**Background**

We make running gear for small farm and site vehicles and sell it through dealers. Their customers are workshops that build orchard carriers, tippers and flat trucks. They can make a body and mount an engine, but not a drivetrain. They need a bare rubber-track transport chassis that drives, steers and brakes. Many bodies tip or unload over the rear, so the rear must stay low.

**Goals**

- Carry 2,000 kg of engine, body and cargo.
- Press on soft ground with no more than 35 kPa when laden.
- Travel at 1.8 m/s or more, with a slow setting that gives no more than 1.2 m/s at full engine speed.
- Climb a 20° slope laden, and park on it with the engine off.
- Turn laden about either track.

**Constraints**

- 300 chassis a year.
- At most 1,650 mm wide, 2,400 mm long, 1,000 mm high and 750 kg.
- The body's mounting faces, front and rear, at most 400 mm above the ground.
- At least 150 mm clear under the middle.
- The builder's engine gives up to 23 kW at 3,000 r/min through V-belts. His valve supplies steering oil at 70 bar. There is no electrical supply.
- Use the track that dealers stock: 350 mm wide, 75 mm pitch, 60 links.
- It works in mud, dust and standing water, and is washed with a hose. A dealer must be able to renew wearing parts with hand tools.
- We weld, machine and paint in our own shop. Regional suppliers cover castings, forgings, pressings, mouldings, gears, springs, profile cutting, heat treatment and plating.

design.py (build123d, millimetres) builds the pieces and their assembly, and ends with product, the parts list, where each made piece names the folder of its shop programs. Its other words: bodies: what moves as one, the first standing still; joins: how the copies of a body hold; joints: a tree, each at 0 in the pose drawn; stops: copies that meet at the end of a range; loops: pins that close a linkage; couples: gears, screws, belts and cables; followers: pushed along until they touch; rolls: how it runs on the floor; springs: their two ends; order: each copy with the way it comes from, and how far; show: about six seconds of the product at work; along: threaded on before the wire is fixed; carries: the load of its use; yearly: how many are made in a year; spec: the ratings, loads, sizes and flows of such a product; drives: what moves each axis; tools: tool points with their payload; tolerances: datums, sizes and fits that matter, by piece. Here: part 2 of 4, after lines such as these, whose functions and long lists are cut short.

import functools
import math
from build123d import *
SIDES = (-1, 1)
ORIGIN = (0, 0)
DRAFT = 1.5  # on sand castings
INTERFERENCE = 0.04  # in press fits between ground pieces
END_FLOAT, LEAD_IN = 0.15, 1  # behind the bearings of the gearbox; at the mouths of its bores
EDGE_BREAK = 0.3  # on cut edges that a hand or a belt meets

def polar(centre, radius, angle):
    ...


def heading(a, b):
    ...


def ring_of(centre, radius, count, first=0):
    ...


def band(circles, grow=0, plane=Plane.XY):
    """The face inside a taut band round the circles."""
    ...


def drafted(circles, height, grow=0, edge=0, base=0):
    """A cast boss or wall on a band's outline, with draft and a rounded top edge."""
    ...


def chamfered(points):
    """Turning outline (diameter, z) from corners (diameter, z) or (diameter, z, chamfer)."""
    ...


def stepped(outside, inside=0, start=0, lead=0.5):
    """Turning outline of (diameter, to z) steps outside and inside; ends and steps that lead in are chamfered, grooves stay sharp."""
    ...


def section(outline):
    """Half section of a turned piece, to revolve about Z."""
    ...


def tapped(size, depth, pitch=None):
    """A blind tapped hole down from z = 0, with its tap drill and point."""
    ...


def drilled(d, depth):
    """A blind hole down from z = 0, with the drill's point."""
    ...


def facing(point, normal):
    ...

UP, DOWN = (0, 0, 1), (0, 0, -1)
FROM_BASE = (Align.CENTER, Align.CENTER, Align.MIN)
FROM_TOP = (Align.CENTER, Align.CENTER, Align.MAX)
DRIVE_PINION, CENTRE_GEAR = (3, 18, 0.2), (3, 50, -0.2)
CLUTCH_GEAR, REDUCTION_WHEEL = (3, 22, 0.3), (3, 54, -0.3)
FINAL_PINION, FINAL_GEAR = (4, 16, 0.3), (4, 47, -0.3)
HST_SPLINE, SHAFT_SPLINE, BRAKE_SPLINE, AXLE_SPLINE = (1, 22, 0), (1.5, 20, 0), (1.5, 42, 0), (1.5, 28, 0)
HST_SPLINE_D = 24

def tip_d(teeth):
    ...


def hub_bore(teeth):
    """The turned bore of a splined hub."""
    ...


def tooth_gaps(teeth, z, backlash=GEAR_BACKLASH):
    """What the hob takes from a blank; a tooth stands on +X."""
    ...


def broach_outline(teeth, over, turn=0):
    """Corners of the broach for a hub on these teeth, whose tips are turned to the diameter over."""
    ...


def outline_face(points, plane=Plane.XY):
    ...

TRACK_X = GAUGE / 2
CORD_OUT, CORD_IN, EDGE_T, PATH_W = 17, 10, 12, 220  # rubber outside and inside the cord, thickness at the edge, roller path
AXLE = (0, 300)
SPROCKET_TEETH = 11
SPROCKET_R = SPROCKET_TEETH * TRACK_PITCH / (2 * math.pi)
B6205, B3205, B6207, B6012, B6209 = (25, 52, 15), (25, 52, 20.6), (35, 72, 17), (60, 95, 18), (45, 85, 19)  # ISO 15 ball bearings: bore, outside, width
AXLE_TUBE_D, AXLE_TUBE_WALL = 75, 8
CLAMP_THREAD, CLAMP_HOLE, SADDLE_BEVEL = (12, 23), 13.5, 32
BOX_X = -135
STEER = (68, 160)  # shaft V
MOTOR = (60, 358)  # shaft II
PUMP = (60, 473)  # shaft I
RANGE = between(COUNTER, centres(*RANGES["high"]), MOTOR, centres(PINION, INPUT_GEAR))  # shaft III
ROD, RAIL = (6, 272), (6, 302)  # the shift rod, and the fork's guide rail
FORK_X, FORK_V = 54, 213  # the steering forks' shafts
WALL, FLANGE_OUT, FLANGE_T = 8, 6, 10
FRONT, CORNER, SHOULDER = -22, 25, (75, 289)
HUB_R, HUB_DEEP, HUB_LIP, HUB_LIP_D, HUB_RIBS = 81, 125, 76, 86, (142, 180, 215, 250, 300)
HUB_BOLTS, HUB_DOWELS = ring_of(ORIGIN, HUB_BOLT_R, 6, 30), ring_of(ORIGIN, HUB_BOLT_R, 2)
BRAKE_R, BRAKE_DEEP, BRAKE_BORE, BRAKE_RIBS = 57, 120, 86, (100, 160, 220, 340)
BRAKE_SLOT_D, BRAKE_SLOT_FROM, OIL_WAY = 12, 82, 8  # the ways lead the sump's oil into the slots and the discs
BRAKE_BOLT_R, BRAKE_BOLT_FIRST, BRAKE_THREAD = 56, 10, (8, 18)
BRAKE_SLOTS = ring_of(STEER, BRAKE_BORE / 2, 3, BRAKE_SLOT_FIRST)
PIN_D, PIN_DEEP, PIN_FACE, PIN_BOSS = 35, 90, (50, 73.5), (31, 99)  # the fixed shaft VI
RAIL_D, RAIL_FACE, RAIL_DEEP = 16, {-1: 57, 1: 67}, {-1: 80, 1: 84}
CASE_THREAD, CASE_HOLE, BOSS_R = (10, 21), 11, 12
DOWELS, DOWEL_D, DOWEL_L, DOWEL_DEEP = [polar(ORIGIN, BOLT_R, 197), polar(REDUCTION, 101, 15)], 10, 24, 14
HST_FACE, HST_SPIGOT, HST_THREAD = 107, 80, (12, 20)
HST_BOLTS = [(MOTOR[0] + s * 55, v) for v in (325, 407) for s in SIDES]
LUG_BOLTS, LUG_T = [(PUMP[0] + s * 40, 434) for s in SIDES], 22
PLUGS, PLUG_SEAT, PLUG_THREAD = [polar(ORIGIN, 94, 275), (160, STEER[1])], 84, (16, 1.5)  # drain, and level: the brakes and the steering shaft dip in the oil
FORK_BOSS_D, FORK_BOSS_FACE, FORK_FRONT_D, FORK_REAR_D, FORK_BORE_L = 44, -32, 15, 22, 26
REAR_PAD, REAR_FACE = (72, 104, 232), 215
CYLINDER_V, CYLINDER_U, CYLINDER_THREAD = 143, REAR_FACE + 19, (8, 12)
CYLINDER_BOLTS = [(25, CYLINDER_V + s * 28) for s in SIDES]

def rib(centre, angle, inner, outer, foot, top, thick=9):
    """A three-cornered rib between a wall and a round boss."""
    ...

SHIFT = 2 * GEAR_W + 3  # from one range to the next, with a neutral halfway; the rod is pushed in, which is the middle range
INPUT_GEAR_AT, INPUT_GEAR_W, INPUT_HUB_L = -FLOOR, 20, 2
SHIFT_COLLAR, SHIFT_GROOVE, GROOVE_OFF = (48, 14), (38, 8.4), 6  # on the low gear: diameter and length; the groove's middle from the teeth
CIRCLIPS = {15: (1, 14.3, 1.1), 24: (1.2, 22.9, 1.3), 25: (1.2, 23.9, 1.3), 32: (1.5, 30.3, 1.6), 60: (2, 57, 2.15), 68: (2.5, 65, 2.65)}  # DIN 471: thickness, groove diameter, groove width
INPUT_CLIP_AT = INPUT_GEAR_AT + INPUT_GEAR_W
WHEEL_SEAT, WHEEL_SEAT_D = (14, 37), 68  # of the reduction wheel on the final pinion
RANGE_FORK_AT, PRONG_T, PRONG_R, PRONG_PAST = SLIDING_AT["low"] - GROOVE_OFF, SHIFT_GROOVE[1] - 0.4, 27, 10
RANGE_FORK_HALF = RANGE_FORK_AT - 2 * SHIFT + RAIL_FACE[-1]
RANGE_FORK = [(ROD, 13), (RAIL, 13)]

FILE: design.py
PRONG_GROUND = 2 * PRONG_R + 6  # the square about the shaft in which its faces are ground
PLUNGER_D, PLUNGER_L, PLUNGER_BALL, PLUNGER_STROKE, NOTCH = 10, 19, 6, 2, (5.6, 1.6)  # notch: width, depth
PLUNGER_AT = RAIL[1] + RAIL_D / 2 + 0.75  # its nose
PLUNGER_BOSS = (18, 326)
ROD_EYE_END, ROD_FLAT_L, ROD_FLAT_T, ROD_EYE, ROD_EYE_IN, ROD_PIN_D, ROD_PIN_DEEP = -138, 34, 8, 9, 10, 5, 27
ROD_END = RANGE_FORK_AT + 10
SLIDING_D, RAIL_COLLAR_D = RAIL_D - 0.05, 20
SHIFT_ROD = stepped([(SLIDING_D, ROD_END)], 0, ROD_EYE_END, 1.5)
NOTCH_FLOOR, NOTCHES = SLIDING_D - 2 * NOTCH[1], [RANGE_FORK_AT + k * SHIFT / 2 for k in range(-4, 1)]
RAIL_STOP = RANGE_FORK_AT + RANGE_FORK_HALF
SHIFT_RAIL = chamfered([(0, 0.3 - RAIL_DEEP[-1]), (SLIDING_D, 0.3 - RAIL_DEEP[-1], 1),
                        *[p for x in NOTCHES for p in ((SLIDING_D, x - NOTCH[0] / 2), (NOTCH_FLOOR, x - 0.8), (NOTCH_FLOOR, x + 0.8), (SLIDING_D, x + NOTCH[0] / 2))],
                        (SLIDING_D, RAIL_STOP), (RAIL_COLLAR_D, RAIL_STOP), (RAIL_COLLAR_D, RAIL_FACE[1]), (SLIDING_D, RAIL_FACE[1]), (SLIDING_D, RAIL_DEEP[1] - 1, 1), (0, RAIL_DEEP[1] - 1)])


def range_fork_casting():
    with BuildPart() as fork:
        extrude(band(RANGE_FORK), RANGE_FORK_HALF, both=True)
        with BuildSketch():
            add(band([RANGE_FORK[0], (RANGE, PRONG_R), RANGE_FORK[1]]))
            with Locations((RANGE[0] + PRONG_PAST, RANGE[1])):
                SlotCenterToCenter(2 * PRONG_PAST, SHIFT_GROOVE[0] + 1, mode=Mode.SUBTRACT)
                Rectangle(PRONG_R, 2 * PRONG_R, align=(Align.MIN, Align.CENTER), mode=Mode.SUBTRACT)
        extrude(amount=PRONG_T / 2 + 0.45, both=True)
        with Locations(facing((*RAIL, 0), (0, 1, 0))):
            Cylinder(PLUNGER_BOSS[0] / 2, PLUNGER_BOSS[1] - RAIL[1], align=FROM_BASE)
    return fork.part


def make_range_fork():
    with BuildPart() as fork:
        add(range_fork_casting())
        with Locations(*[(*RANGE, s * PRONG_T) for s in SIDES]):
            Box(PRONG_GROUND, PRONG_GROUND, PRONG_T, mode=Mode.SUBTRACT)
        with Locations(ROD, RAIL):
            Hole(RAIL_D / 2)
        with Locations(facing((*RAIL, 0), (0, 1, 0))):
            Cylinder(PLUNGER_D / 2, PLUNGER_BOSS[1] - RAIL[1], align=FROM_BASE, mode=Mode.SUBTRACT)
        with Locations(facing((ROD[0] - RANGE_FORK[0][1], ROD[1], 0), (-1, 0, 0))):
            add(drilled(ROD_PIN_D, ROD_PIN_DEEP), mode=Mode.SUBTRACT)
    return fork.part


def make_shift_rail():
    with BuildPart() as rail:
        revolve(section(SHIFT_RAIL), Axis.Z)
    return rail.part


def make_shift_rod():
    with BuildPart() as rod:
        revolve(section(SHIFT_ROD), Axis.Z)
        with Locations(*[(s * (ROD_FLAT_T + RAIL_D) / 2, 0, ROD_EYE_END) for s in SIDES]):
            Box(RAIL_D, RAIL_D, ROD_FLAT_L, align=FROM_BASE, mode=Mode.SUBTRACT)
        for z, d in ((ROD_EYE_END + ROD_EYE_IN, ROD_EYE), (RANGE_FORK_AT, ROD_PIN_D)):
            with Locations(facing((0, 0, z), (1, 0, 0))):
                Cylinder(d / 2, 2 * RAIL_D, mode=Mode.SUBTRACT)
    return rod.part


# ---------------------------------------------------------------- steering clutches and brakes; depths from the split, engaged
CENTRE_HALF, DOG_H, DOG_RING, DOGS, DOG_ANGLE = 10, 6, (48, 60), 3, 35  # 50 degrees of play let the dogs drop in at speed
CLUTCH_TRAVEL, CLUTCH_TEETH, GROOVE, GROOVE_D, BRAKE_TEETH = 8, (16, 37), (37, 59.5), 54, (72.2, 102.5)  # the spline runs on under the pressure hub, so that all discs stay on it over the whole travel
COLLAR, CLUTCH_NECK_D, CLUTCH_LIP_D, CENTRE_BORE = (72, 64.5), 59, 41, 42  # the collar carries the pressure hub: diameter, to this depth
CLUTCH_NEEDLES, CLUTCH_NEEDLES_AT, CUP_PRESS = (40, 47, 20), (17, 38), 0.02  # HK4020 in an N6 seat; in a braked turn the shaft spins in them
JOURNAL_D, CENTRE_SEAT_D, CLUTCH_BORE = CLUTCH_NEEDLES[0] - 0.01, CENTRE_BORE + INTERFERENCE, CLUTCH_NEEDLES[1] - CUP_PRESS
OIL_HOLE_D, OIL_HOLE_AT = 4, 69  # under the pressure hub: they feed the discs from within
PACK_END, FRICTION_T, STEEL_T, DISC_D, PLATE_BORE, PACK_WEAR, FRICTION_DISCS = 104, 1.8, 1.5, 84, 68, 2, 7
DISC_PITCH = FRICTION_T + STEEL_T  # the pack lies closed against the cover; its slots leave it 0.7 to run free
PACK_START = PACK_END - FRICTION_DISCS * DISC_PITCH
SPRING, SPRING_FREE, SPRING_COILS, SPRING_SEAT, SPRING_END = (52, 5), 66, 3, 66, 110  # outside, wire: 450 N on the dogs, 620 N with the brake on; 34 long on a worn pack, solid at 30
STEER_BEARING_AT = SPRING_END + 3
STEER_HALF = STEER_BEARING_AT + B6207[2]
COVER_FLANGE_T, COVER_CAP_D, COVER_END, COVER_EAR_R, COVER_HOLE, COVER_ROOM = 10, 74, 160, 10, 9, (60, 151)
STEERING_END = [(0, STEER_HALF), (B6207[0], STEER_HALF, 1), (B6207[0], SPRING_END), (JOURNAL_D, SPRING_END, 1)]
STEERING_SHAFT = chamfered([*[(d, -z, *c) for d, z, *c in STEERING_END], (JOURNAL_D, -CENTRE_HALF - 6), (46, -CENTRE_HALF - 2), (46, -CENTRE_HALF),
                            (CENTRE_SEAT_D, -CENTRE_HALF), (CENTRE_SEAT_D, CENTRE_HALF), (JOURNAL_D, CENTRE_HALF + 2), *STEERING_END[::-1]])
CENTRE_DOG_END = CENTRE_HALF + DOG_H - 0.2
DOG_LEAD = 3 * 360 / CENTRE_GEAR[1]  # three teeth: its dogs stand at the flanks that drive forward
CENTRE_HOLES, CENTRE_HOLE_D = ring_of(ORIGIN, 55, DOGS, 180 / DOGS), 6.5  # it is bolted down by these while its dogs are milled
CENTRE_BLANK = stepped([(DOG_RING[1], -CENTRE_HALF), (tip_d(CENTRE_GEAR), CENTRE_HALF), (DOG_RING[1], CENTRE_DOG_END)],
                       [(DOG_RING[0], -CENTRE_HALF), (CENTRE_BORE, CENTRE_HALF), (DOG_RING[0], CENTRE_DOG_END)], -CENTRE_DOG_END)
CLUTCH_BLANK = stepped([(DOG_RING[1], CLUTCH_TEETH[0]), (tip_d(CLUTCH_GEAR), CLUTCH_TEETH[1]), (GROOVE_D, GROOVE[1]), (COLLAR[0] + INTERFERENCE, COLLAR[1]),
                        (CLUTCH_NECK_D, BRAKE_TEETH[0]), (tip_d(BRAKE_SPLINE), BRAKE_TEETH[1])],
                       [(DOG_RING[0], CLUTCH_TEETH[0]), (CLUTCH_BORE, CLUTCH_NEEDLES_AT[1] + CLUTCH_NEEDLES[2]), (CLUTCH_LIP_D, SPRING_SEAT), (SPRING[0] + 1, BRAKE_TEETH[1])], CENTRE_HALF + END_FLOAT)
PRESSURE_FACE = PACK_START - CLUTCH_TRAVEL
DISCS_AT = [PRESSURE_FACE, *[PACK_START + k * DISC_PITCH for k in range(1, FRICTION_DISCS)]]  # dabs of sealant keep the first on the pressure hub; the spline turns it
PLATES_AT = [PACK_START + FRICTION_T + k * DISC_PITCH for k in range(FRICTION_DISCS)]
PRESSURE_HUB = stepped([(77, PRESSURE_FACE - 6), (DISC_D, PRESSURE_FACE)], [COLLAR, (PLATE_BORE, PRESSURE_FACE)], GROOVE[1] + 1, 0.3)
SPRING_WASHER = stepped([(SPRING[0], STEER_BEARING_AT - SPRING_END)], B6207[0] + 0.1)
COVER_BORE = [(0, COVER_ROOM[1]), COVER_ROOM, (COVER_ROOM[0], STEER_HALF + END_FLOAT), (B6207[1], STEER_HALF + END_FLOAT),
              (B6207[1], STEER_BEARING_AT - 1), (B6207[1] + 0.6, STEER_BEARING_AT - 2), (B6207[1] + 0.6, PACK_END + 0.5), (B6207[1] + 1.6, PACK_END)]
COVER_SPIGOT = [(BRAKE_BORE - 0.05, PACK_END, 1), (BRAKE_BORE - 0.05, BRAKE_DEEP)]
COVER_BOLTS = ring_of(ORIGIN, BRAKE_BOLT_R, 6)


def make_steering_shaft():
    with BuildPart() as shaft:
        revolve(section(STEERING_SHAFT), Axis.Z)
    return shaft.part


def dog_gaps(first):
    """The angles between which the ring is cut away; a dog stands at first."""
    return [(first + 360 * k / DOGS + DOG_ANGLE / 2, first + 360 * (k + 1) / DOGS - DOG_ANGLE / 2) for k in range(DOGS)]


def dog_cuts(first, z):
    with BuildSketch(Plane.XY.offset(z)) as cuts:
        for gap in dog_gaps(first):
            Polygon(*[polar(ORIGIN, DOG_RING[1], angle) for angle in gap], *[polar(ORIGIN, DOG_RING[0] / 4, angle) for angle in gap[::-1]], align=None)
    return cuts.sketch


def make_centre_gear():
    with BuildPart() as gear:
        revolve(section(CENTRE_BLANK), Axis.Z)
        for z in (-CENTRE_HALF - DOG_H, CENTRE_HALF):
            extrude(dog_cuts(180 / DOGS, z), DOG_H, dir=UP, mode=Mode.SUBTRACT)
        with Locations(*CENTRE_HOLES):
            Hole(CENTRE_HOLE_D / 2)
        extrude(tooth_gaps(CENTRE_GEAR, 0), CENTRE_HALF, both=True, mode=Mode.SUBTRACT)
    return gear.part


def make_clutch_gear():
    with BuildPart() as gear:
        revolve(section(CLUTCH_BLANK), Axis.Z)
        extrude(dog_cuts(0, CENTRE_HALF), DOG_H, dir=UP, mode=Mode.SUBTRACT)
        with Locations(*[facing((0, 0, OIL_HOLE_AT), (*way, 0)) for way in ring_of(ORIGIN, 1, 3)]):
            Cylinder(OIL_HOLE_D / 2, CLUTCH_NECK_D, align=FROM_BASE, mode=Mode.SUBTRACT)
        extrude(tooth_gaps(CLUTCH_GEAR, CLUTCH_TEETH[0]), CLUTCH_TEETH[1] - CLUTCH_TEETH[0], mode=Mode.SUBTRACT)
        extrude(tooth_gaps(BRAKE_SPLINE, BRAKE_TEETH[0], 0), BRAKE_TEETH[1] - BRAKE_TEETH[0], mode=Mode.SUBTRACT)
    return gear.part


def make_pressure_hub():
    with BuildPart() as hub:
        revolve(section(PRESSURE_HUB), Axis.Z)
    return hub.part


def make_brake_plate():
    with BuildPart() as plate:
        with BuildSketch():
            Circle(BRAKE_BORE / 2 - 0.6)
            with PolarLocations(BRAKE_BORE / 2, len(BRAKE_SLOTS)):
                Circle(BRAKE_SLOT_D / 2 - 0.3)
            Circle(PLATE_BORE / 2, mode=Mode.SUBTRACT)
        extrude(amount=STEEL_T)
    return plate.part


def make_clutch_spring():
    with BuildPart() as spring:
        Cylinder(SPRING[0] / 2, SPRING_END - SPRING_SEAT, align=FROM_BASE)
        Hole(SPRING[0] / 2 - SPRING[1])
    return spring.part


def make_spring_washer():
    with BuildPart() as washer:
        revolve(section(SPRING_WASHER), Axis.Z)
    return washer.part


def cover_outside(stock=0):
    """Flange, ears, cap and ribs of the brake cover."""
    top = BRAKE_DEEP + COVER_FLANGE_T
    with BuildPart() as cover:
        add(drafted([(ORIGIN, BRAKE_R - 3)], top - 2, base=BRAKE_DEEP - stock))
        add([drafted([(at, COVER_EAR_R - 1)], top + stock, base=BRAKE_DEEP - stock) for at in COVER_BOLTS])
        add(drafted([(ORIGIN, COVER_CAP_D / 2 + 1)], COVER_END, edge=6, base=BRAKE_DEEP))
        with Locations((0, 0, top - 3)):
            Cone(COVER_CAP_D / 2 + 8, COVER_CAP_D / 2, 13, align=FROM_BASE)
        add([rib(ORIGIN, heading(ORIGIN, at) + 30, COVER_CAP_D / 2 - 1, BRAKE_R - 4, top - 3, COVER_END - 16, 7) for at in COVER_BOLTS])
    return cover.part


def make_brake_cover():
    with BuildPart() as cover:
        add(cover_outside())
        revolve(section(chamfered([(0, PACK_END), *COVER_SPIGOT, (0, BRAKE_DEEP)])), Axis.Z)
        revolve(section([*COVER_BORE, (0, PACK_END)]), Axis.Z, mode=Mode.SUBTRACT)
        with Locations(*[(*at, BRAKE_DEEP + COVER_FLANGE_T) for at in COVER_BOLTS]):
            Hole(COVER_HOLE / 2)
    return cover.part


# Steering fork and lever: Z runs along their shaft, to the rear; X points from the shaft to the two cam followers or the nose
FORK_ARM = FORK_V - STEER[1]
FORK_TILT = math.degrees(math.asin((FORK_X - sum(GROOVE) / 2) / FORK_ARM))
FOLLOWER, FOLLOWER_STUD, FOLLOWER_RIB = (22, 12, 13), (10, 1, 23), (17.5, 0.6)  # KRV22: outside, width, race; thread, pitch, length; diameter, width
FORK_HUB, FORK_ARCH, FORK_THICK, FORK_EYE = (30, 44), (40.5, 51), 18, (20, 12)  # hub and eyes: diameter, length; arch: radii
FORK_SQUARE, FORK_BODY_D, FORK_SEAT_HALF = 17, 20, 30
FORK_JOURNALS = (FORK_FRONT_D - 0.05, FORK_REAR_D - 0.05)
LEVER_ARM, LEVER_SPLAY, LEVER_NOSE, LEVER_T, LEVER_HUB_R = 70, 6, 12, 10, 20
TAIL_ARM, TAIL_SPLAY, TAIL_R, CABLE_EYE = 70, 5, 15, (8, 44)  # the cable eye, for a brake lever at the driver's seat: diameter, arm
TAIL_ANGLE = 180 + LEVER_SPLAY + TAIL_SPLAY
LEVER_AT = CYLINDER_U - LEVER_T / 2
FORK_WASHER, O_RING_CORD, O_RING_W = (15, 28, 2), 2, 2.7
FORK_CLIP_AT = FORK_BOSS_FACE - FORK_WASHER[2]
FORK_O_RINGS = ((FORK_FRONT_D - 3, FORK_BOSS_FACE + 6), (FORK_REAR_D - 3, REAR_FACE - 6))  # bore, place
FORK_SEAT, LEVER_SEAT = (STEER[0] - FORK_SEAT_HALF, STEER[0] + FORK_SEAT_HALF), (LEVER_AT, LEVER_AT + LEVER_T + 4)  # two squares, in line
FORK_SHAFT = stepped([(FORK_JOURNALS[0], FORK_CLIP_AT - CIRCLIPS[15][2]), (CIRCLIPS[15][1], FORK_CLIP_AT), (FORK_JOURNALS[0], FORK_O_RINGS[0][1] - O_RING_W / 2),
                      (FORK_O_RINGS[0][0], FORK_O_RINGS[0][1] + O_RING_W / 2), (FORK_JOURNALS[0], FRONT + WALL + 4), (FORK_SQUARE - 0.1, FORK_SEAT[0]), (FORK_BODY_D, REAR_FACE - 18),
                      (FORK_JOURNALS[1], FORK_O_RINGS[1][1] - O_RING_W / 2), (FORK_O_RINGS[1][0], FORK_O_RINGS[1][1] + O_RING_W / 2), (FORK_JOURNALS[1], REAR_FACE + 0.4),
                      (27, LEVER_AT), (FORK_BODY_D, LEVER_SEAT[1])], 0, FORK_CLIP_AT - 5)
PISTON_AT = FORK_X + LEVER_ARM * math.sin(math.radians(LEVER_SPLAY)) - LEVER_NOSE
LEVER_V = FORK_V - LEVER_ARM * math.cos(math.radians(LEVER_SPLAY))
PISTON_STROKE = 20  # a new brake clamps at 10.4; the rest is for flex and wear
FORK_SWING = math.degrees(math.asin(math.sin(math.radians(LEVER_SPLAY)) + PISTON_STROKE / LEVER_ARM)) - LEVER_SPLAY
BRAKE_SWING = math.degrees(math.asin(CLUTCH_TRAVEL / FORK_ARM - math.sin(math.radians(FORK_TILT)))) + FORK_TILT  # until the pack is clamped
BRAKE_STROKE = LEVER_ARM * (math.sin(math.radians(LEVER_SPLAY + BRAKE_SWING)) - math.sin(math.radians(LEVER_SPLAY)))
DOGS_OUT = BRAKE_STROKE * (DOG_H + 1) / CLUTCH_TRAVEL  # the stroke at which a track is neither driven nor braked


def square_hole(play, turn=0):
    """Corners of the hole for a square of the fork shaft."""
    return [polar(polar(ORIGIN, FORK_SQUARE / 2 + play, angle + turn), s * 6, angle + turn + 90) for angle in (0, 90, 180, 270) for s in SIDES]


def steering_fork_casting():
    with BuildPart() as fork:
        with BuildSketch(Plane.XZ):
            Polygon((4, -FORK_HUB[1] / 2), (18, -38), (36, -48), (36, 48), (18, 38), (4, FORK_HUB[1] / 2), align=None)
            with Locations((FORK_ARM, 0)):
                Circle(FORK_ARCH[1])
                Circle(FORK_ARCH[0], mode=Mode.SUBTRACT)
                Rectangle(FORK_ARM, 3 * FORK_ARM, align=(Align.MIN, Align.CENTER), mode=Mode.SUBTRACT)
                RectangleRounded(FOLLOWER[0] + 6, 2 * FORK_ARCH[0], 2, mode=Mode.SUBTRACT)
        extrude(amount=FORK_THICK / 2, both=True)
        Cylinder(FORK_HUB[0] / 2, FORK_HUB[1])
        Box(FORK_HUB[0] / 2 + 0.5, 22, FORK_HUB[1] - 6, align=(Align.MAX, Align.CENTER, Align.CENTER))  # pad for the gate
        with Locations(*[facing((FORK_ARM, 0, s * FORK_ARCH[0]), (0, 0, s)) for s in SIDES]):
            Cylinder(FORK_EYE[0] / 2, FORK_EYE[1], align=FROM_BASE)
    return fork.part


def make_steering_fork():
    with BuildPart() as fork:
        add(steering_fork_casting())
        extrude(outline_face(square_hole(0.05)), FORK_SEAT_HALF, both=True, mode=Mode.SUBTRACT)
        with Locations((FORK_ARM, 0)):
            Hole(FOLLOWER_STUD[0] / 2)
    return fork.part


def make_fork_shaft():
    with BuildPart() as shaft:
        revolve(section(FORK_SHAFT), Axis.Z)
        for start, end in (FORK_SEAT, LEVER_SEAT):
            with Locations((0, 0, start)):
                with PolarLocations(FORK_SQUARE, 4):
                    Box(FORK_SQUARE, FORK_SQUARE, end - start, align=FROM_BASE, mode=Mode.SUBTRACT)
    return shaft.part


def make_steering_lever():
    """The piston pushes its nose out; the parking screw draws its tail in. Y points to the middle of the case."""
    tail = polar(ORIGIN, TAIL_ARM, TAIL_ANGLE)
    with BuildPart() as lever:
        with BuildSketch():
            add(band([(ORIGIN, LEVER_HUB_R), ((LEVER_ARM, 0), LEVER_NOSE / 2 - 1), (ORIGIN, LEVER_HUB_R), (tail, TAIL_R)]))
            with Locations((LEVER_ARM, 0)):
                Circle(LEVER_NOSE)
            Polygon(*square_hole(0.15, LEVER_SPLAY + FORK_TILT), align=None, mode=Mode.SUBTRACT)
        extrude(amount=LEVER_T)
        for at, d in ((tail, TRUNNION_PIN_D + 0.3), (polar(ORIGIN, CABLE_EYE[1], TAIL_ANGLE), CABLE_EYE[0])):
            with Locations(at):
                Hole(d / 2)
    return lever.part


# Parking brake: a tommy screw floats between the levers' tails and draws both brakes on alike, without oil pressure; its thread locks itself.
# Run out tight against its stop pin, it slides freely in the eye while the pistons steer.
TRUNNION_PIN_D, TRUNNION_HEAD, TRUNNION_FLATS, PARKING_THREAD, PARKING_EYE_D = 15, (25, 22), 18, 12, 12.5  # head: diameter, length
TRUNNION_CLIP_AT = -LEVER_T - 0.3
TRUNNION = stepped([(TRUNNION_PIN_D, TRUNNION_CLIP_AT - CIRCLIPS[15][2]), (CIRCLIPS[15][1], TRUNNION_CLIP_AT), (TRUNNION_PIN_D, 0), TRUNNION_HEAD], 0, TRUNNION_CLIP_AT - 4)
TAIL_X, TAIL_V = polar((FORK_X, FORK_V), TAIL_ARM, 90 - TAIL_SPLAY)
PARKING = (LEVER_AT + LEVER_T + TRUNNION_HEAD[1] / 2, TAIL_V)
PARKING_HEAD_D, PARKING_PLAY, TOMMY_BAR, TOMMY_AT, STOP_PIN = 20, 2, (8, 100), -115, (3, 18)
PARKING_SHOULDER, STOP_PIN_AT = -TAIL_X - TRUNNION_FLATS / 2 - PARKING_PLAY, TAIL_X + (TRUNNION_FLATS + STOP_PIN[0]) / 2
PARKING_END, PARKING_THREAD_L = STOP_PIN_AT + 6, 65
PARKING_SCREW = stepped([(PARKING_HEAD_D, PARKING_SHOULDER), (PARKING_THREAD, PARKING_END)], 0, TOMMY_AT - 10, 1)
PARKING_DRAW = PARKING_PLAY + 2 * TAIL_ARM * (math.sin(math.radians(TAIL_SPLAY)) - math.sin(math.radians(TAIL_SPLAY - BRAKE_SWING)))


def trunnion(hole):
    with BuildPart() as pin:
        revolve(section(TRUNNION), Axis.Z)
        with Locations(*[(s * TRUNNION_FLATS, 0) for s in SIDES]):
            Box(TRUNNION_FLATS, *TRUNNION_HEAD, align=FROM_BASE, mode=Mode.SUBTRACT)
        with Locations(facing((0, 0, TRUNNION_HEAD[1] / 2), (1, 0, 0))):
            Hole(hole / 2)
    return pin.part


def make_parking_nut():
    return trunnion(PARKING_THREAD)


def make_parking_eye():
    return trunnion(PARKING_EYE_D)


def make_parking_screw():
    with BuildPart() as screw:
        revolve(section(PARKING_SCREW), Axis.Z)
        for z, (d, _) in ((TOMMY_AT, TOMMY_BAR), (STOP_PIN_AT, STOP_PIN)):
            with Locations(facing((0, 0, z), (1, 0, 0))):
                Hole(d / 2)
    return screw.part


# ---------------------------------------------------------------- reduction and axles
PINION_FROM, FINAL_TEETH, NEEDLES = 7, (39, 69), (35, 42, 20)  # HK3520
NEEDLES_AT, NEEDLE_SEAT, THRUST_PLAY = (7.5, 28, 48.5), NEEDLES[1] - CUP_PRESS, 0.2
FINAL_PINION_BLANK = stepped([(WHEEL_SEAT_D, WHEEL_SEAT[0] - CIRCLIPS[WHEEL_SEAT_D][2]), (CIRCLIPS[WHEEL_SEAT_D][1], WHEEL_SEAT[0]), (WHEEL_SEAT_D, WHEEL_SEAT[1]),
                              (tip_d(FINAL_PINION), FINAL_TEETH[1])], NEEDLE_SEAT, PINION_FROM)
REDUCTION_PIN = stepped([(PIN_D - 0.01, PIN_DEEP - 0.3)], 0, 0.3 - PIN_DEEP, 1)
CENTRE_WASHER = stepped([(PIN_FACE[0] - 0.5, PINION_FROM - THRUST_PLAY)], PIN_D + 0.1, THRUST_PLAY - PINION_FROM)
THRUST_WASHER = stepped([(PIN_FACE[0] - 0.5, PIN_FACE[1])], PIN_D + 0.1, FINAL_TEETH[1] + THRUST_PLAY)
FINAL_CLIP_AT = HUB_LIP + 2 * B6012[2]
FINAL_END, PILOT_BUSH = 122, (45, 50, 40)  # a pilot between the two final gears takes their overhang off the hub bearings
PILOT_END = FINAL_TEETH[0] + PILOT_BUSH[2]
PILOT = stepped([(PILOT_BUSH[0] - 0.04, PILOT_END - 0.5)], 0, 0.5 - PILOT_END, 1.5)
FINAL_BLANK = stepped([(tip_d(FINAL_GEAR), FINAL_TEETH[1]), (68, HUB_LIP), (B6012[0], FINAL_CLIP_AT), (CIRCLIPS[60][1], FINAL_CLIP_AT + CIRCLIPS[60][2]), (B6012[0], FINAL_END)],
                      [(PILOT_BUSH[1], PILOT_END), (hub_bore(AXLE_SPLINE), FINAL_END)], FINAL_TEETH[0])
AXLE_FLANGE_D, AXLE_FLANGE_END, AXLE_FLANGE_HOLE, AXLE_WAY, TUBE_SPIGOT = 160, 138, 11, 53, 5
TUBE_BORE = AXLE_TUBE_D - 2 * AXLE_TUBE_WALL
AXLE_FLANGE = stepped([(B6012[1] - 0.05, HUB_DEEP), (AXLE_FLANGE_D, AXLE_FLANGE_END), (TUBE_BORE - 0.6, AXLE_FLANGE_END + TUBE_SPIGOT)], [(84, HUB_DEEP), (AXLE_WAY, AXLE_FLANGE_END + TUBE_SPIGOT)], FINAL_CLIP_AT + END_FLOAT, 1)
TUBE_END, AXLE_BEARING_AT, AXLE_SEAL_AT, AXLE_END_X, AXLE_END_D = 475, 500, 523, 540, 100  # from the middle of the chassis
AXLE_SEAL, FLINGER = (60, 85, 12), (84, 4.5)  # a mud seal with three lips, behind the labyrinth gap of its sleeve's flinger
BORE_CLIP = (3, 88.5, 3.15)  # DIN 472 85 x 3
AXLE_O_RING = (42, 527)  # bore, place: keeps the oil out of the sprocket's spline
SLEEVE_AT, SPROCKET_FROM = AXLE_BEARING_AT + B6209[2], AXLE_END_X + 1
SEAL_SLEEVE = stepped([(AXLE_SEAL[0], SPROCKET_FROM - SLEEVE_AT - FLINGER[1]), (FLINGER[0], SPROCKET_FROM - SLEEVE_AT)], B6209[0] + 0.03, lead=1)
AXLE_END = stepped([(TUBE_BORE - 0.6, TUBE_END), (AXLE_END_D, AXLE_END_X)], [(AXLE_WAY, TUBE_END + 3), (58, AXLE_BEARING_AT - 3), (74, AXLE_BEARING_AT), (B6209[1], SLEEVE_AT),
                   (BORE_CLIP[1], SLEEVE_AT + BORE_CLIP[2]), (B6209[1], AXLE_END_X)], TUBE_END - TUBE_SPIGOT, 1)
TUBE_L = {s: TUBE_END - s * BOX_X - AXLE_FLANGE_END for s in SIDES}
OIL_PLUG_X, OIL_PLUG_SEAT, OIL_PLUG_FACE = 352, AXLE_TUBE_D / 2 - 1.6, 22
HALF_AXLE_FROM, HALF_AXLE_END, HALF_AXLE_D, AXLE_SPLINE_D, SPLINE_L, RUN_OUT, AXLE_THREAD = 82, 590, 50, 44.8, 40, 16, (16, 34)
AXLE_COLLAR = (55, 18)  # the wheel bearing's abutment: diameter, length
HALF_AXLE_L = {s: HALF_AXLE_END - s * BOX_X - HALF_AXLE_FROM for s in SIDES}
SPROCKET_END, SPROCKET_HUB_D, SPROCKET_W, SPROCKET_TIP_R, SPROCKET_TOOTH = 592, 78, 22, 143, (34, 14)  # tooth: at the root, at the tip
SPROCKET_ROOT_R, SPROCKET_SPAN = SPROCKET_R - CORD_IN, (SPROCKET_FROM - TRACK_X, SPROCKET_END - TRACK_X)  # from the middle of the track
SPROCKET_HUB = chamfered([(SPROCKET_HUB_D - 4, SPROCKET_SPAN[0]), (SPROCKET_HUB_D, 0), (SPROCKET_HUB_D - 2, SPROCKET_SPAN[1]), *[(hub_bore(AXLE_SPLINE), z, 0.5) for z in SPROCKET_SPAN[::-1]]])
END_WASHER = (17, 64, 8)


def make_final_pinion():
    """Its teeth run on, turned down, as the spline of the reduction wheel."""
    with BuildPart() as pinion:
        revolve(section(FINAL_PINION_BLANK), Axis.Z)
        extrude(tooth_gaps(FINAL_PINION, PINION_FROM), FINAL_TEETH[1] - PINION_FROM, mode=Mode.SUBTRACT)
    return pinion.part


def make_reduction_pin():
    with BuildPart() as pin:
        revolve(section(REDUCTION_PIN), Axis.Z)
    return pin.part


def make_centre_washer():
    with BuildPart() as washer:
        revolve(section(CENTRE_WASHER), Axis.Z)
    return washer.part


def make_thrust_washer():
    with BuildPart() as washer:
        revolve(section(THRUST_WASHER), Axis.Z)
    return washer.part


def make_final_gear():
    with BuildPart() as gear:
        revolve(section(FINAL_BLANK), Axis.Z)
        extrude(tooth_gaps(FINAL_GEAR, FINAL_TEETH[0]), FINAL_TEETH[1] - FINAL_TEETH[0], mode=Mode.SUBTRACT)
        extrude(outline_face(broach_outline(AXLE_SPLINE, AXLE_SPLINE_D)), FINAL_END, mode=Mode.SUBTRACT)
    return gear.part


def make_axle_pilot():
    with BuildPart() as pilot:
        revolve(section(PILOT), Axis.Z)
    return pilot.part


def make_axle_flange():
    with BuildPart() as flange:
        revolve(section(AXLE_FLANGE), Axis.Z)
        with Locations(*[(*at, AXLE_FLANGE_END) for at in HUB_BOLTS]):
            Hole(AXLE_FLANGE_HOLE / 2)
        with Locations(*[(*at, AXLE_FLANGE_END) for at in HUB_DOWELS]):
            Hole(DOWEL_D / 2)
    return flange.part


def axle_tube(side):
    """From its outer end inward; the oil plug stands on +X."""
    with BuildPart() as tube:
        Cylinder(AXLE_TUBE_D / 2, TUBE_L[side], align=FROM_BASE)
        Hole(TUBE_BORE / 2)
        with Locations(facing((OIL_PLUG_SEAT, 0, TUBE_END - OIL_PLUG_X), (1, 0, 0))):
            Cylinder(OIL_PLUG_FACE / 2, AXLE_TUBE_WALL, align=FROM_BASE, mode=Mode.SUBTRACT)
            Cylinder(PLUG_THREAD[0] / 2, 2 * AXLE_TUBE_WALL, align=FROM_TOP, mode=Mode.SUBTRACT)
    return tube.part


def make_short_axle_tube():
    return axle_tube(-1)


def make_long_axle_tube():
    return axle_tube(1)


def make_axle_end():
    with BuildPart() as end:
        revolve(section(AXLE_END), Axis.Z)
    return end.part

def half_axle_outline(side):
    """From the sprocket's end inward."""
    length, neck, groove, shoulder = HALF_AXLE_L[side], 38, HALF_AXLE_END - AXLE_O_RING[1], HALF_AXLE_END - AXLE_BEARING_AT
    return stepped([(AXLE_SPLINE_D, SPLINE_L), (neck, SPLINE_L + RUN_OUT), (B6209[0], groove - O_RING_W / 2), (AXLE_O_RING[0], groove + O_RING_W / 2), (B6209[0], shoulder),
                    (AXLE_COLLAR[0], shoulder + AXLE_COLLAR[1]), (HALF_AXLE_D, shoulder + 60), (46, length - SPLINE_L - RUN_OUT), (neck, length - SPLINE_L), (AXLE_SPLINE_D, length)], lead=1)  # slimmer where it passes the oil plug


def half_axle(side):
    with BuildPart() as axle:
        revolve(section(half_axle_outline(side)), Axis.Z)
        for start in (0, HALF_AXLE_L[side] - SPLINE_L):
            extrude(tooth_gaps(AXLE_SPLINE, start, 0), SPLINE_L, mode=Mode.SUBTRACT)
        with Locations(facing((0, 0, 0), DOWN)):
            add(tapped(*AXLE_THREAD), mode=Mode.SUBTRACT)
    return axle.part


def make_short_half_axle():
    return half_axle(-1)


def make_long_half_axle():
    return half_axle(1)


def make_seal_sleeve():
    with BuildPart() as sleeve:
        revolve(section(SEAL_SLEEVE), Axis.Z)
    return sleeve.part


def sprocket_wheel():
    """The cast wheel without its hub."""
    root, tip = SPROCKET_TOOTH
    with BuildPart() as wheel:
        with BuildSketch() as teeth:
            Circle(SPROCKET_ROOT_R)
            with PolarLocations(0, SPROCKET_TEETH):
                Polygon((SPROCKET_ROOT_R - 4, -root / 2), (SPROCKET_TIP_R, -tip / 2), (SPROCKET_TIP_R, tip / 2), (SPROCKET_ROOT_R - 4, root / 2), align=None)
            fillet([v for v in teeth.vertices() if abs(v.Y) > 1e-6], 4)
        extrude(amount=SPROCKET_W / 2, taper=DRAFT)
        revolve(section([(SPROCKET_HUB_D - 10, 7), (2 * SPROCKET_ROOT_R - 44, 7), (2 * SPROCKET_ROOT_R - 34, SPROCKET_W / 2), (SPROCKET_HUB_D - 10, SPROCKET_W / 2)]), Axis.Z, mode=Mode.SUBTRACT)
        mirror(about=Plane.XY)
        Hole(SPROCKET_HUB_D / 2 - 4)
    return wheel.part


def make_sprocket():
    with BuildPart() as sprocket:
        add(sprocket_wheel())
        revolve(section(SPROCKET_HUB), Axis.Z)
        extrude(outline_face(broach_outline(AXLE_SPLINE, AXLE_SPLINE_D), Plane.XY.offset(SPROCKET_SPAN[0])), SPROCKET_END - SPROCKET_FROM, mode=Mode.SUBTRACT)
    return sprocket.part


def make_end_washer():
    with BuildPart() as washer:
        Cylinder(END_WASHER[1] / 2, END_WASHER[2], align=FROM_BASE)
        Hole(END_WASHER[0] / 2)
    return washer.part


# ---------------------------------------------------------------- input drive; depths from the split, to the right
INPUT_TUBE_D, INPUT_FLANGE_D, INPUT_FLANGE_T, INPUT_END, INPUT_PILOT = 65, 96, 12, 76, 53
INPUT_BEARINGS_AT = (-40, INPUT_END - B3205[2])  # the first floats; the second, of two rows, stands inside the pulley and takes the belts' pull
INPUT_BOLTS = ring_of(ORIGIN, 40, 3, 90)
INPUT_SHOULDERS = (INPUT_BEARINGS_AT[0] + B6205[2], INPUT_BEARINGS_AT[1])
INPUT_HOUSING = stepped([(INPUT_FLANGE_D, INPUT_FLANGE_T - HST_FACE), (INPUT_TUBE_D, INPUT_END)],
                        [(INPUT_PILOT, INPUT_BEARINGS_AT[0] - 2), (B6205[1], INPUT_SHOULDERS[0] + 2 * END_FLOAT), (46, INPUT_SHOULDERS[1]), (B3205[1] - 0.015, INPUT_END)], -HST_FACE)
INPUT_SPLINE, INPUT_SHAFT_END, PULLEY_THREAD = (-79, -54), 116, (10, 22)
INPUT_SHAFT = stepped([(HST_SPLINE_D, INPUT_SPLINE[1]), (19, -44), (25, INPUT_BEARINGS_AT[0] - CIRCLIPS[25][2]), (CIRCLIPS[25][1], INPUT_BEARINGS_AT[0]), (25, INPUT_SHOULDERS[0]),
                       (31, INPUT_SHOULDERS[1]), (25, INPUT_END + 1), (24.98, INPUT_SHAFT_END)], 0, INPUT_SPLINE[0])
COUPLING_SPAN = (0.5 - HST_FACE, -44.5)
COUPLING = stepped([(38, COUPLING_SPAN[1])], hub_bore(HST_SPLINE), COUPLING_SPAN[0])
KEY, KEY_AT, KEY_SUNK, KEY_ROOF = (8, 7, 32), 96, 4, 15.8  # DIN 6885 on a 25 mm shaft
PULLEY_D, PULLEY_FROM, PULLEY_END, PULLEY_HUB_D = 145.5, 52, 117, 50
GROOVES, GROOVE_PITCH, GROOVE_TOP, GROOVE_DEEP, GROOVE_ANGLE = 4, 15, 13, 14, 38  # ISO 4183 SPA, datum diameter 140
GROOVE_FLOOR = GROOVE_TOP - 2 * GROOVE_DEEP * math.tan(math.radians(GROOVE_ANGLE / 2))
GROOVE_ZS = [(PULLEY_FROM + PULLEY_END) / 2 + (k - (GROOVES - 1) / 2) * GROOVE_PITCH for k in range(GROOVES)]
PULLEY_WEB = (82, 98)
PULLEY_DISH = [(104, PULLEY_END, 0.5), (101, PULLEY_WEB[1], 3), (PULLEY_HUB_D + 3, PULLEY_WEB[1], 3), (PULLEY_HUB_D, PULLEY_END, 0.5)]  # as cast
PULLEY_BELL = [(36, INPUT_END), (40, PULLEY_WEB[0]), (100, PULLEY_WEB[0], 3), (104, PULLEY_FROM, 0.5)]
PULLEY = chamfered([(25, INPUT_END, 0.5), *PULLEY_BELL, (PULLEY_D, PULLEY_FROM, 0.5),
                    *[p for z in GROOVE_ZS for p in ((PULLEY_D, z - GROOVE_TOP / 2, EDGE_BREAK), (PULLEY_D - 2 * GROOVE_DEEP, z - GROOVE_FLOOR / 2),
                                                     (PULLEY_D - 2 * GROOVE_DEEP, z + GROOVE_FLOOR / 2), (PULLEY_D, z + GROOVE_TOP / 2, EDGE_BREAK))],
                    (PULLEY_D, PULLEY_END, 0.5), *PULLEY_DISH, (25, PULLEY_END, 0.5)])
PULLEY_WASHER = (11, 34, 8)
LIFT_PLATE_T, LIFT_EYE, LIFT_EYE_D = 15, (PUMP[0], 541), 20


def make_input_housing():
    with BuildPart() as housing:
        revolve(section(INPUT_HOUSING), Axis.Z)
        with Locations(*[(*at, INPUT_FLANGE_T - HST_FACE) for at in INPUT_BOLTS]):
            Hole(COVER_HOLE / 2)
    return housing.part


def make_lifting_plate():
    with BuildPart() as plate:
        extrude(band([(LUG_BOLTS[0], 17), (LUG_BOLTS[1], 17), (PUMP, 48), (LIFT_EYE, 22), (PUMP, 48)]), LIFT_PLATE_T)
        for places, d in (([PUMP], INPUT_TUBE_D + 0.4), ([LIFT_EYE], LIFT_EYE_D), (LUG_BOLTS, CASE_HOLE + 1)):
            with Locations(*places):
                Hole(d / 2)
    return plate.part


def make_input_shaft():
    with BuildPart() as shaft:
        revolve(section(INPUT_SHAFT), Axis.Z)
        extrude(tooth_gaps(HST_SPLINE, INPUT_SPLINE[0], 0), INPUT_SPLINE[1] - INPUT_SPLINE[0], mode=Mode.SUBTRACT)
        with BuildSketch(Plane.YZ.offset(25 / 2 - KEY_SUNK)):
            with Locations((0, KEY_AT)):
                SlotOverall(KEY[2], KEY[0], rotation=90)
        extrude(amount=KEY[1], mode=Mode.SUBTRACT)
        with Locations((0, 0, INPUT_SHAFT_END)):
            add(tapped(*PULLEY_THREAD), mode=Mode.SUBTRACT)
    return shaft.part


def make_coupling():
    with BuildPart() as coupling:
        revolve(section(COUPLING), Axis.Z)
        extrude(outline_face(broach_outline(HST_SPLINE, HST_SPLINE_D)), -HST_FACE, dir=UP, mode=Mode.SUBTRACT)
    return coupling.part


def make_pulley():
    with BuildPart() as pulley:
        revolve(section(PULLEY), Axis.Z)
        Box(KEY_ROOF, KEY[0], PULLEY_END, align=(Align.MIN, Align.CENTER, Align.MIN), mode=Mode.SUBTRACT)
    return pulley.part


def make_pulley_washer():
    with BuildPart() as washer:
        Cylinder(PULLEY_WASHER[1] / 2, PULLEY_WASHER[2], align=FROM_BASE)
        Hole(PULLEY_WASHER[0] / 2)
    return washer.part


# ---------------------------------------------------------------- bought units
HST_BLOCK, HST_EAR, HST_PUMP_END, HST_MOTOR_END, HST_COVER = -167, -141, -256, -262, (-206, 477, 45, -28)  # cover: depth, height, radius, face
HST_REAR, HST_SHAFT_FROM, HST_ARM, HST_SEAM = 126, -147, 45, -144
SWASH = (HST_COVER[1], HST_COVER[0])  # the swashplate's trunnion: height, depth


def make_hst_case():
    """Pump above motor, on one port block."""
    u = PUMP[0]
    block = [(MOTOR, 52), ((u + 40, 440), 22), ((u + 40, 532), 22), ((u - 40, 532), 22), ((u - 40, 440), 22)]
    with BuildPart() as hst:
        for start, end, grow in ((HST_BLOCK, HST_SEAM - 1, 0), (HST_SEAM - 1, HST_SEAM + 1, -1.5), (HST_SEAM + 1, -HST_FACE, 0)):
            extrude(band(block, grow, Plane.XY.offset(start)), end - start)
        fillet(hst.faces().sort_by(Axis.Z)[0].edges(), 4)
        with BuildPart() as pump:
            with BuildSketch(Plane.XY.offset(HST_BLOCK + 5)):
                with Locations((u, 480)):
                    RectangleRounded(2 * (HST_REAR - u), 126, 34)
            extrude(amount=HST_PUMP_END - HST_BLOCK - 5)
            fillet(pump.faces().sort_by(Axis.Z)[0].edges(), 9)
        with BuildPart() as motor:
            with Locations((*MOTOR, HST_BLOCK + 5)):
                Cylinder(50, HST_BLOCK + 5 - HST_MOTOR_END, align=FROM_TOP)
            fillet(motor.faces().sort_by(Axis.Z)[0].edges(), 9)
        with Locations((u, 410, -212)):
            Box(76, 50, 84)
        with Locations(*[(*polar(MOTOR, 50, angle), -210) for angle in (0, 35, 145, 180, 215, 270, 325)]):  # tie bolt ribs
            Cylinder(7, 86)
        with Locations((*MOTOR, -211)):
            Cylinder(58, 5)
        with BuildSketch(Plane.XY.offset(-211)):  # rib over the pump
            with Locations((u, 484)):
                RectangleRounded(2 * (HST_REAR - u) + 6, 128, 36)
        extrude(amount=5)
        with Locations(facing((HST_COVER[3], HST_COVER[1], HST_COVER[0]), (1, 0, 0))):  # servo cover
            Cylinder(HST_COVER[2], 50, align=FROM_BASE)
        chamfer(hst.faces().sort_by(Axis.X)[0].edges(), 3)
        with Locations((*PUMP, HST_PUMP_END + 5)):  # charge pump
            Cylinder(40, 22, align=FROM_TOP)
            Cylinder(31, 48, align=FROM_TOP)
        with Locations(*[(*at, HST_PUMP_END - 17) for at in ring_of(PUMP, 35, 4, 45)]):
            Cylinder(6, 16)
        with BuildSketch(Plane.XY.offset(HST_PUMP_END - 25)):  # its screws
            with Locations(*ring_of(PUMP, 35, 4, 45)):
                RegularPolygon(5.5, 6)
        extrude(amount=-5)
        with Locations((u - 14, 508, -277), (u - 25, 447, -275)):
            Cylinder(14, 36)
        with Locations(facing((u - 10, 487, -303), (0, 1, 0))):
            Cylinder(14, 44)
        with Locations((u - 54, 474, -138)):  # high-pressure gallery
            Cylinder(14, 56)
        with Locations((u, 554, -154)):  # pad for the data plate
            Box(72, 4, 16)
        with Locations(*[(u + s * 58, 520, HST_SEAM - 1) for s in SIDES]):  # ears of the housing's flange
            Cylinder(9, 20, align=FROM_TOP)
        plugs = [(facing((u, 540, -187), (0, 1, 0)), 16, 22), (facing((u - 20, 552, -124), (0, 1, 0)), 11, 10), (facing((u - 60, 515, -126), (-1, 0, 0)), 10, 14),
                 (facing((u + 60, 515, -126), (1, 0, 0)), 10, 14), (facing((u - 18, 482, -303), (-1, 0, 0)), 9, 18)]  # drain, ports and relief valves, all plugged
        for place, size, height in plugs:
            with Locations(place):
                Cylinder(size + 3, height - 6, align=FROM_BASE)
            with BuildSketch(Plane(place)):
                RegularPolygon(size, 6)
            extrude(amount=height)
        with Locations(*[(*at, -HST_FACE) for at in HST_BOLTS]):
            Cylinder(15, -HST_EAR - HST_FACE, align=FROM_TOP)
        with Locations(*[(*at, HST_EAR) for at in HST_BOLTS]):
            Cylinder(12.5, 64, align=FROM_TOP, mode=Mode.SUBTRACT)
            Cylinder(CLAMP_HOLE / 2, -HST_EAR - HST_FACE, align=FROM_BASE, mode=Mode.SUBTRACT)
        for at, d, high in ((MOTOR, HST_SPIGOT - 0.04, 8), (PUMP, INPUT_PILOT - 0.04, 4)):
            with Locations((*at, -HST_FACE)):
                Cylinder(d / 2, high, align=FROM_BASE)
        with Locations((*PUMP, -HST_FACE)):
            Cylinder(20, 4, align=FROM_BASE, mode=Mode.SUBTRACT)
        with Locations((*MOTOR, HST_SHAFT_FROM), (*PUMP, HST_SHAFT_FROM)):
            Cylinder(15.03, 50, align=FROM_BASE, mode=Mode.SUBTRACT)
        with Locations(*[(PUMP[0] + a, PUMP[1] + b, -HST_FACE) for a, b in INPUT_BOLTS]):
            Cylinder(4, 16, align=FROM_TOP, mode=Mode.SUBTRACT)
        with Locations(facing((HST_REAR + 3, *SWASH), (1, 0, 0))):
            Cylinder(20, 12)
            Cylinder(10.03, 60, mode=Mode.SUBTRACT)
    return hst.part


def make_hst_pump_shaft():
    with BuildPart() as shaft:
        revolve(section(stepped([(30, -HST_FACE), (HST_SPLINE_D, -81)], 0, HST_SHAFT_FROM + 0.1)), Axis.Z)
        extrude(tooth_gaps(HST_SPLINE, -HST_FACE, 0), 30, mode=Mode.SUBTRACT)
    return shaft.part


def make_hst_motor_shaft():
    with BuildPart() as shaft:
        revolve(section(stepped([(30, INPUT_GEAR_AT), (HST_SPLINE_D, INPUT_CLIP_AT), (CIRCLIPS[24][1], INPUT_CLIP_AT + CIRCLIPS[24][2]), (HST_SPLINE_D, INPUT_CLIP_AT + 4)], 0, HST_SHAFT_FROM + 0.1)), Axis.Z)
        extrude(tooth_gaps(HST_SPLINE, INPUT_GEAR_AT, 0), 30, mode=Mode.SUBTRACT)
    return shaft.part


def make_hst_control_arm():
    """On the swashplate's trunnion, which is Z."""
    with BuildPart() as arm:
        extrude(band([(ORIGIN, 17), ((-HST_ARM, 0), 10)], 0, Plane.XY.offset(HST_REAR + 9.5)), 6)
        with Locations((0, 0, HST_REAR - 26.9)):
            Cylinder(10, 46, align=FROM_BASE)
        with Locations((-HST_ARM, 0)):
            Hole(4)
    return arm.part


PISTON_D, PISTON_L, PISTON_ROD_D, CYLINDER_HALF, CYLINDER_FOOT = 25, 46, 19, 42, 10


def make_steering_cylinder():
    """Two single-acting cylinders back to back, with plugged ports."""
    with BuildPart() as cylinder:
        with Locations((REAR_FACE, CYLINDER_V, 0)):
            Box(CYLINDER_FOOT, 76, 70, align=(Align.MIN, Align.CENTER, Align.CENTER))
        with Locations((CYLINDER_U, CYLINDER_V, 0)):
            Cylinder(17.5, 2 * CYLINDER_HALF)
        for s in SIDES:
            with BuildSketch(Plane(facing((CYLINDER_U + 10, CYLINDER_V, s * 13), (1, 0, 0)))):
                RegularPolygon(10, 6)
            extrude(amount=18)
            with Locations(facing((CYLINDER_U, CYLINDER_V, s * (PISTON_AT - PISTON_L)), (0, 0, s))):
                Cylinder(PISTON_D / 2 + 0.02, PISTON_L, align=FROM_BASE, mode=Mode.SUBTRACT)
        with Locations(*[facing((REAR_FACE, v, s * x), (1, 0, 0)) for x, v in CYLINDER_BOLTS for s in SIDES]):
            Cylinder(COVER_HOLE / 2, 2 * CYLINDER_FOOT, mode=Mode.SUBTRACT)
    return cylinder.part


def make_steering_piston():
    with BuildPart() as piston:
        revolve(section(stepped([(PISTON_D, PISTON_L - 5), (PISTON_ROD_D, PISTON_L + 2 * LEVER_NOSE + 6)], lead=1)), Axis.Z)
        with Locations((LEVER_T / 2 + 0.5, 0, PISTON_L - 0.1)):  # notch for the lever's nose
            Box(PISTON_D, PISTON_D, 2 * LEVER_NOSE + 0.2, align=(Align.MAX, Align.CENTER, Align.MIN), mode=Mode.SUBTRACT)
    return piston.part


def make_friction_disc():
    with BuildPart() as disc:
        Cylinder(DISC_D / 2, FRICTION_T, align=FROM_BASE)
        Hole(hub_bore(BRAKE_SPLINE) / 2)
        extrude(outline_face(broach_outline(BRAKE_SPLINE, tip_d(BRAKE_SPLINE))), FRICTION_T, mode=Mode.SUBTRACT)
    return disc.part


# ---------------------------------------------------------------- standard parts
HEXAGONS = {8: (13, 5.3), 10: (16, 6.4), 12: (18, 7.5), 16: (24, 10), 20: (30, 12.5)}  # ISO 4017: across flats, head height


def hexagon(flats, height, base=0):
    corner = flats / math.cos(math.radians(30))
    with BuildPart() as head:
        with BuildSketch(Plane.XY.offset(base)):
            RegularPolygon(flats / 2, 6, major_radius=False)
        extrude(amount=height)
        revolve(section([(0, base), (corner + 1, base), (corner + 1, base + height - 0.07 * flats), (flats - 1, base + height), (0, base + height)]), Axis.Z, mode=Mode.INTERSECT)
    return head.part


def make_bolt(size, length):
    with BuildPart() as bolt:
        revolve(section(chamfered([(0, 0), (size, 0), (size, -length, 0.6), (0, -length)])), Axis.Z)
        add(hexagon(*HEXAGONS[size]))
    return bolt.part


def make_flange_bolt(size, length):
    with BuildPart() as bolt:
        revolve(section(chamfered([(0, 3), (size * 1.3, 3), (size * 2.17, 1.8), (size * 2.17, 0), (size, 0), (size, -length, 0.6), (0, -length)])), Axis.Z)
        add(hexagon(size + 4, size - 2, 1.5))
    return bolt.part


def make_cap_screw(size, length):
    with BuildPart() as screw:
        revolve(section(chamfered([(0, size), (13, size, 0.6), (13, 0), (size, 0), (size, -length, 0.6), (0, -length)])), Axis.Z)
        with BuildSketch(Plane.XY.offset(size)):
            RegularPolygon(3, 6, major_radius=False)
        extrude(amount=-4.5, mode=Mode.SUBTRACT)
    return screw.part


def make_nut(size, height):
    with BuildPart() as nut:
        add(hexagon(HEXAGONS[size][0], height))
        Hole(size / 2)
    return nut.part


def make_plug():
    with BuildPart() as plug:
        revolve(section(chamfered([(0, 3), (21, 3), (21, 0), (PLUG_THREAD[0], 0), (PLUG_THREAD[0], -12, 0.8), (0, -12)])), Axis.Z)
        add(hexagon(17, 6, 3))
    return plug.part


def make_breather():
    with BuildPart() as breather:
        revolve(section(chamfered([(0, 21), (24, 21, 3), (24, 9), (16, 9), (16, 5), (21, 5), (21, 0), (PLUG_THREAD[0], 0), (PLUG_THREAD[0], -10, 0.8), (0, -10)])), Axis.Z)
        add(hexagon(19, 5, 0.5))
    return breather.part


def make_ring(bore, outside, width):
    with BuildPart() as ring:
        Cylinder(outside / 2, width, align=FROM_BASE)
        if bore:
            Hole(bore / 2)
    return ring.part


def make_bush(bore, outside, width):
    """Wrapped, and as much larger than its H7 seat as it is sold."""
    with BuildPart() as bush:
        revolve(section(stepped([(outside + INTERFERENCE, width)], bore)), Axis.Z)
    return bush.part


def make_bearing_inner(bore, outside, width):
    with BuildPart() as ring:
        revolve(section(stepped([(bore + 0.32 * (outside - bore), width)], bore, lead=0.3)), Axis.Z)
    return ring.part


def make_bearing_outer(bore, outside, width):
    """With the balls and shields, which lie a little under its faces."""
    inner, land = bore + 0.32 * (outside - bore) + 0.1, bore + 0.7 * (outside - bore)
    with BuildPart() as ring:
        revolve(section(chamfered([(inner, 0.5), (land, 0.5), (land, 0), (outside, 0, 0.3), (outside, width, 0.3), (land, width), (land, width - 0.5), (inner, width - 0.5)])), Axis.Z)
    return ring.part


def taper_race(size, z):
    """The diameter of a taper bearing's outer race, at z from the cup's back face."""
    return size[1] - 3.5 - 2 * (size[4] - z) * math.tan(math.radians(15))


def make_taper_cup(size):
    _, outside, _, _, width = size
    with BuildPart() as cup:
        revolve(section(chamfered([(taper_race(size, 0), 0), (outside, 0, 0.5), (outside, width, 0.3), (taper_race(size, width), width)])), Axis.Z)
    return cup.part


def make_taper_cone(size):
    bore, outside, back, width, cup = size
    front, small, large = back - width, bore + 0.25 * (outside - bore), bore + 0.48 * (outside - bore)
    with BuildPart() as cone:
        revolve(section(chamfered([(bore, front, 0.3), (small, front), (small, front + 1.5), *[(taper_race(size, z) - 0.02, z) for z in (front + 1.5, cup)],
                                   (large, cup + 2), (large, back), (bore, back, 0.5)])), Axis.Z)
    return cone.part


def make_needle_cup(bore, outside, width):
    with BuildPart() as cup:
        revolve(section(stepped([(outside, width)], [(bore + 1, 1), (outside - 2, width - 1), (bore + 1, width)])), Axis.Z)
    return cup.part


def make_needles(bore, outside, width):
    with BuildPart() as needles:
        revolve(section(stepped([(outside - 2.04, width - 1.1)], bore + 0.02, 1.1, 0.2)), Axis.Z)
    return needles.part


def make_follower_stud():
    (rib_d, rib_w), (_, width, race) = FOLLOWER_RIB, FOLLOWER
    with BuildPart() as stud:
        revolve(section(stepped([(FOLLOWER_STUD[0], 0), FOLLOWER_RIB, (race, rib_w + width), (rib_d, 2 * rib_w + width)], 0, -FOLLOWER_STUD[2])), Axis.Z)
    return stud.part


def make_follower_roller():
    outside, width, race = FOLLOWER
    with BuildPart() as roller:
        revolve(section(stepped([(outside, FOLLOWER_RIB[1] + width - 0.05)], race + 0.04, FOLLOWER_RIB[1] + 0.05, 0.3)), Axis.Z)
    return roller.part


def make_seal(bore, outside, width, dust_lips=1):
    """DIN 3760: the closed side lies on z = 0 with the dust lips, and the main lip faces the oil."""
    lips = [p for k in range(dust_lips - 1, -1, -1) for p in ((bore + 2.4, 2.5 * k + 2), (bore, 2.5 * k + 0.2), (bore + 2.4, 2.5 * k + 0.8))]
    with BuildPart() as seal:
        revolve(section([(outside - 1, 0), (outside, 0.7), (outside, width), (outside - 4, width), (outside - 4, 2), (bore + 4, 2), (bore + 4, width - 0.4), (bore + 3, width - 0.4),
                         (bore, 0.72 * width), *lips, (bore + 2.4, 0)]), Axis.Z)
    return seal.part


def make_circlip(size):
    thick, groove, _ = CIRCLIPS[size]
    wide = 1 + size / 13
    with BuildPart() as clip:
        with BuildSketch():
            with Locations((0, 0.2 * wide)):
                Circle(groove / 2 + 0.8 * wide)
            with Locations(*[(s * 1.3 * wide, -groove / 2 - 0.55 * wide) for s in SIDES]):
                Circle(0.75 * wide)
                Circle(0.3 * wide, mode=Mode.SUBTRACT)
            Circle(groove / 2, mode=Mode.SUBTRACT)
            Rectangle(wide, size, align=(Align.CENTER, Align.MAX), mode=Mode.SUBTRACT)
        extrude(amount=thick)
    return clip.part


def make_bore_circlip():
    thick, groove, _ = BORE_CLIP
    with BuildPart() as clip:
        with BuildSketch():
            Circle(groove / 2)
            with Locations((0, -1.2)):
                Circle(groove / 2 - 5.8, mode=Mode.SUBTRACT)
            Rectangle(14, groove, align=(Align.CENTER, Align.MAX), mode=Mode.SUBTRACT)
        extrude(amount=thick)
    return clip.part


def make_o_ring(bore):
    with BuildPart() as ring:
        Torus((bore + O_RING_CORD) / 2, O_RING_CORD / 2)
    return ring.part


def make_spring_pin(d, length):
    with BuildPart() as pin:
        revolve(section(stepped([(d, length / 2)], 0.6 * d, -length / 2, 0.06 * d)), Axis.Z)
        Box(d, 0.12 * d, length, align=(Align.MIN, Align.CENTER, Align.CENTER), mode=Mode.SUBTRACT)
    return pin.part


def make_key():
    with BuildPart() as key:
        with BuildSketch():
            SlotOverall(KEY[2], KEY[0])
        extrude(amount=KEY[1])
    return key.part


def make_plunger_body():
    with BuildPart() as body:
        revolve(section(chamfered([(5.7, 0), (PLUNGER_D, 0, 0.8), (PLUNGER_D, PLUNGER_L, 0.8), (0, PLUNGER_L), (0, 12), (PLUNGER_BALL + 0.1, 12), (PLUNGER_BALL + 0.1, 0.36), (5.7, 0.36)])), Axis.Z)
        with Locations((0, 0, PLUNGER_L)):
            Box(12, 1.6, 4, mode=Mode.SUBTRACT)
    return body.part


def make_plunger_ball():
    with BuildPart() as ball:
        Sphere(PLUNGER_BALL / 2)
    return ball.part


# ---------------------------------------------------------------- places
def across(x, at, way=1, spin=0):
    """A piece whose Z lies across the chassis, at x and (y, z); its X points at spin from the rear."""
    return Location(Plane((x, *at), x_dir=(0, *polar(ORIGIN, 1, spin)), z_dir=(way, 0, 0)))


def point(depth, at):
    return (BOX_X + depth, AXLE[0] + at[0], AXLE[1] + at[1])


def in_case(depth, at=ORIGIN, way=1, spin=0):
    x, *place = point(depth, at)
    return across(x, place, way, spin)


def lengthwise(place, way=1, lean=None):
    """A piece whose Z points to the rear or the front; its Y is up, or its X hangs down at lean toward the right."""
    x_dir = (-way, 0, 0) if lean is None else (math.sin(math.radians(lean)), 0, -math.cos(math.radians(lean)))
    return Location(Plane(place, x_dir=x_dir, z_dir=(0, way, 0)))
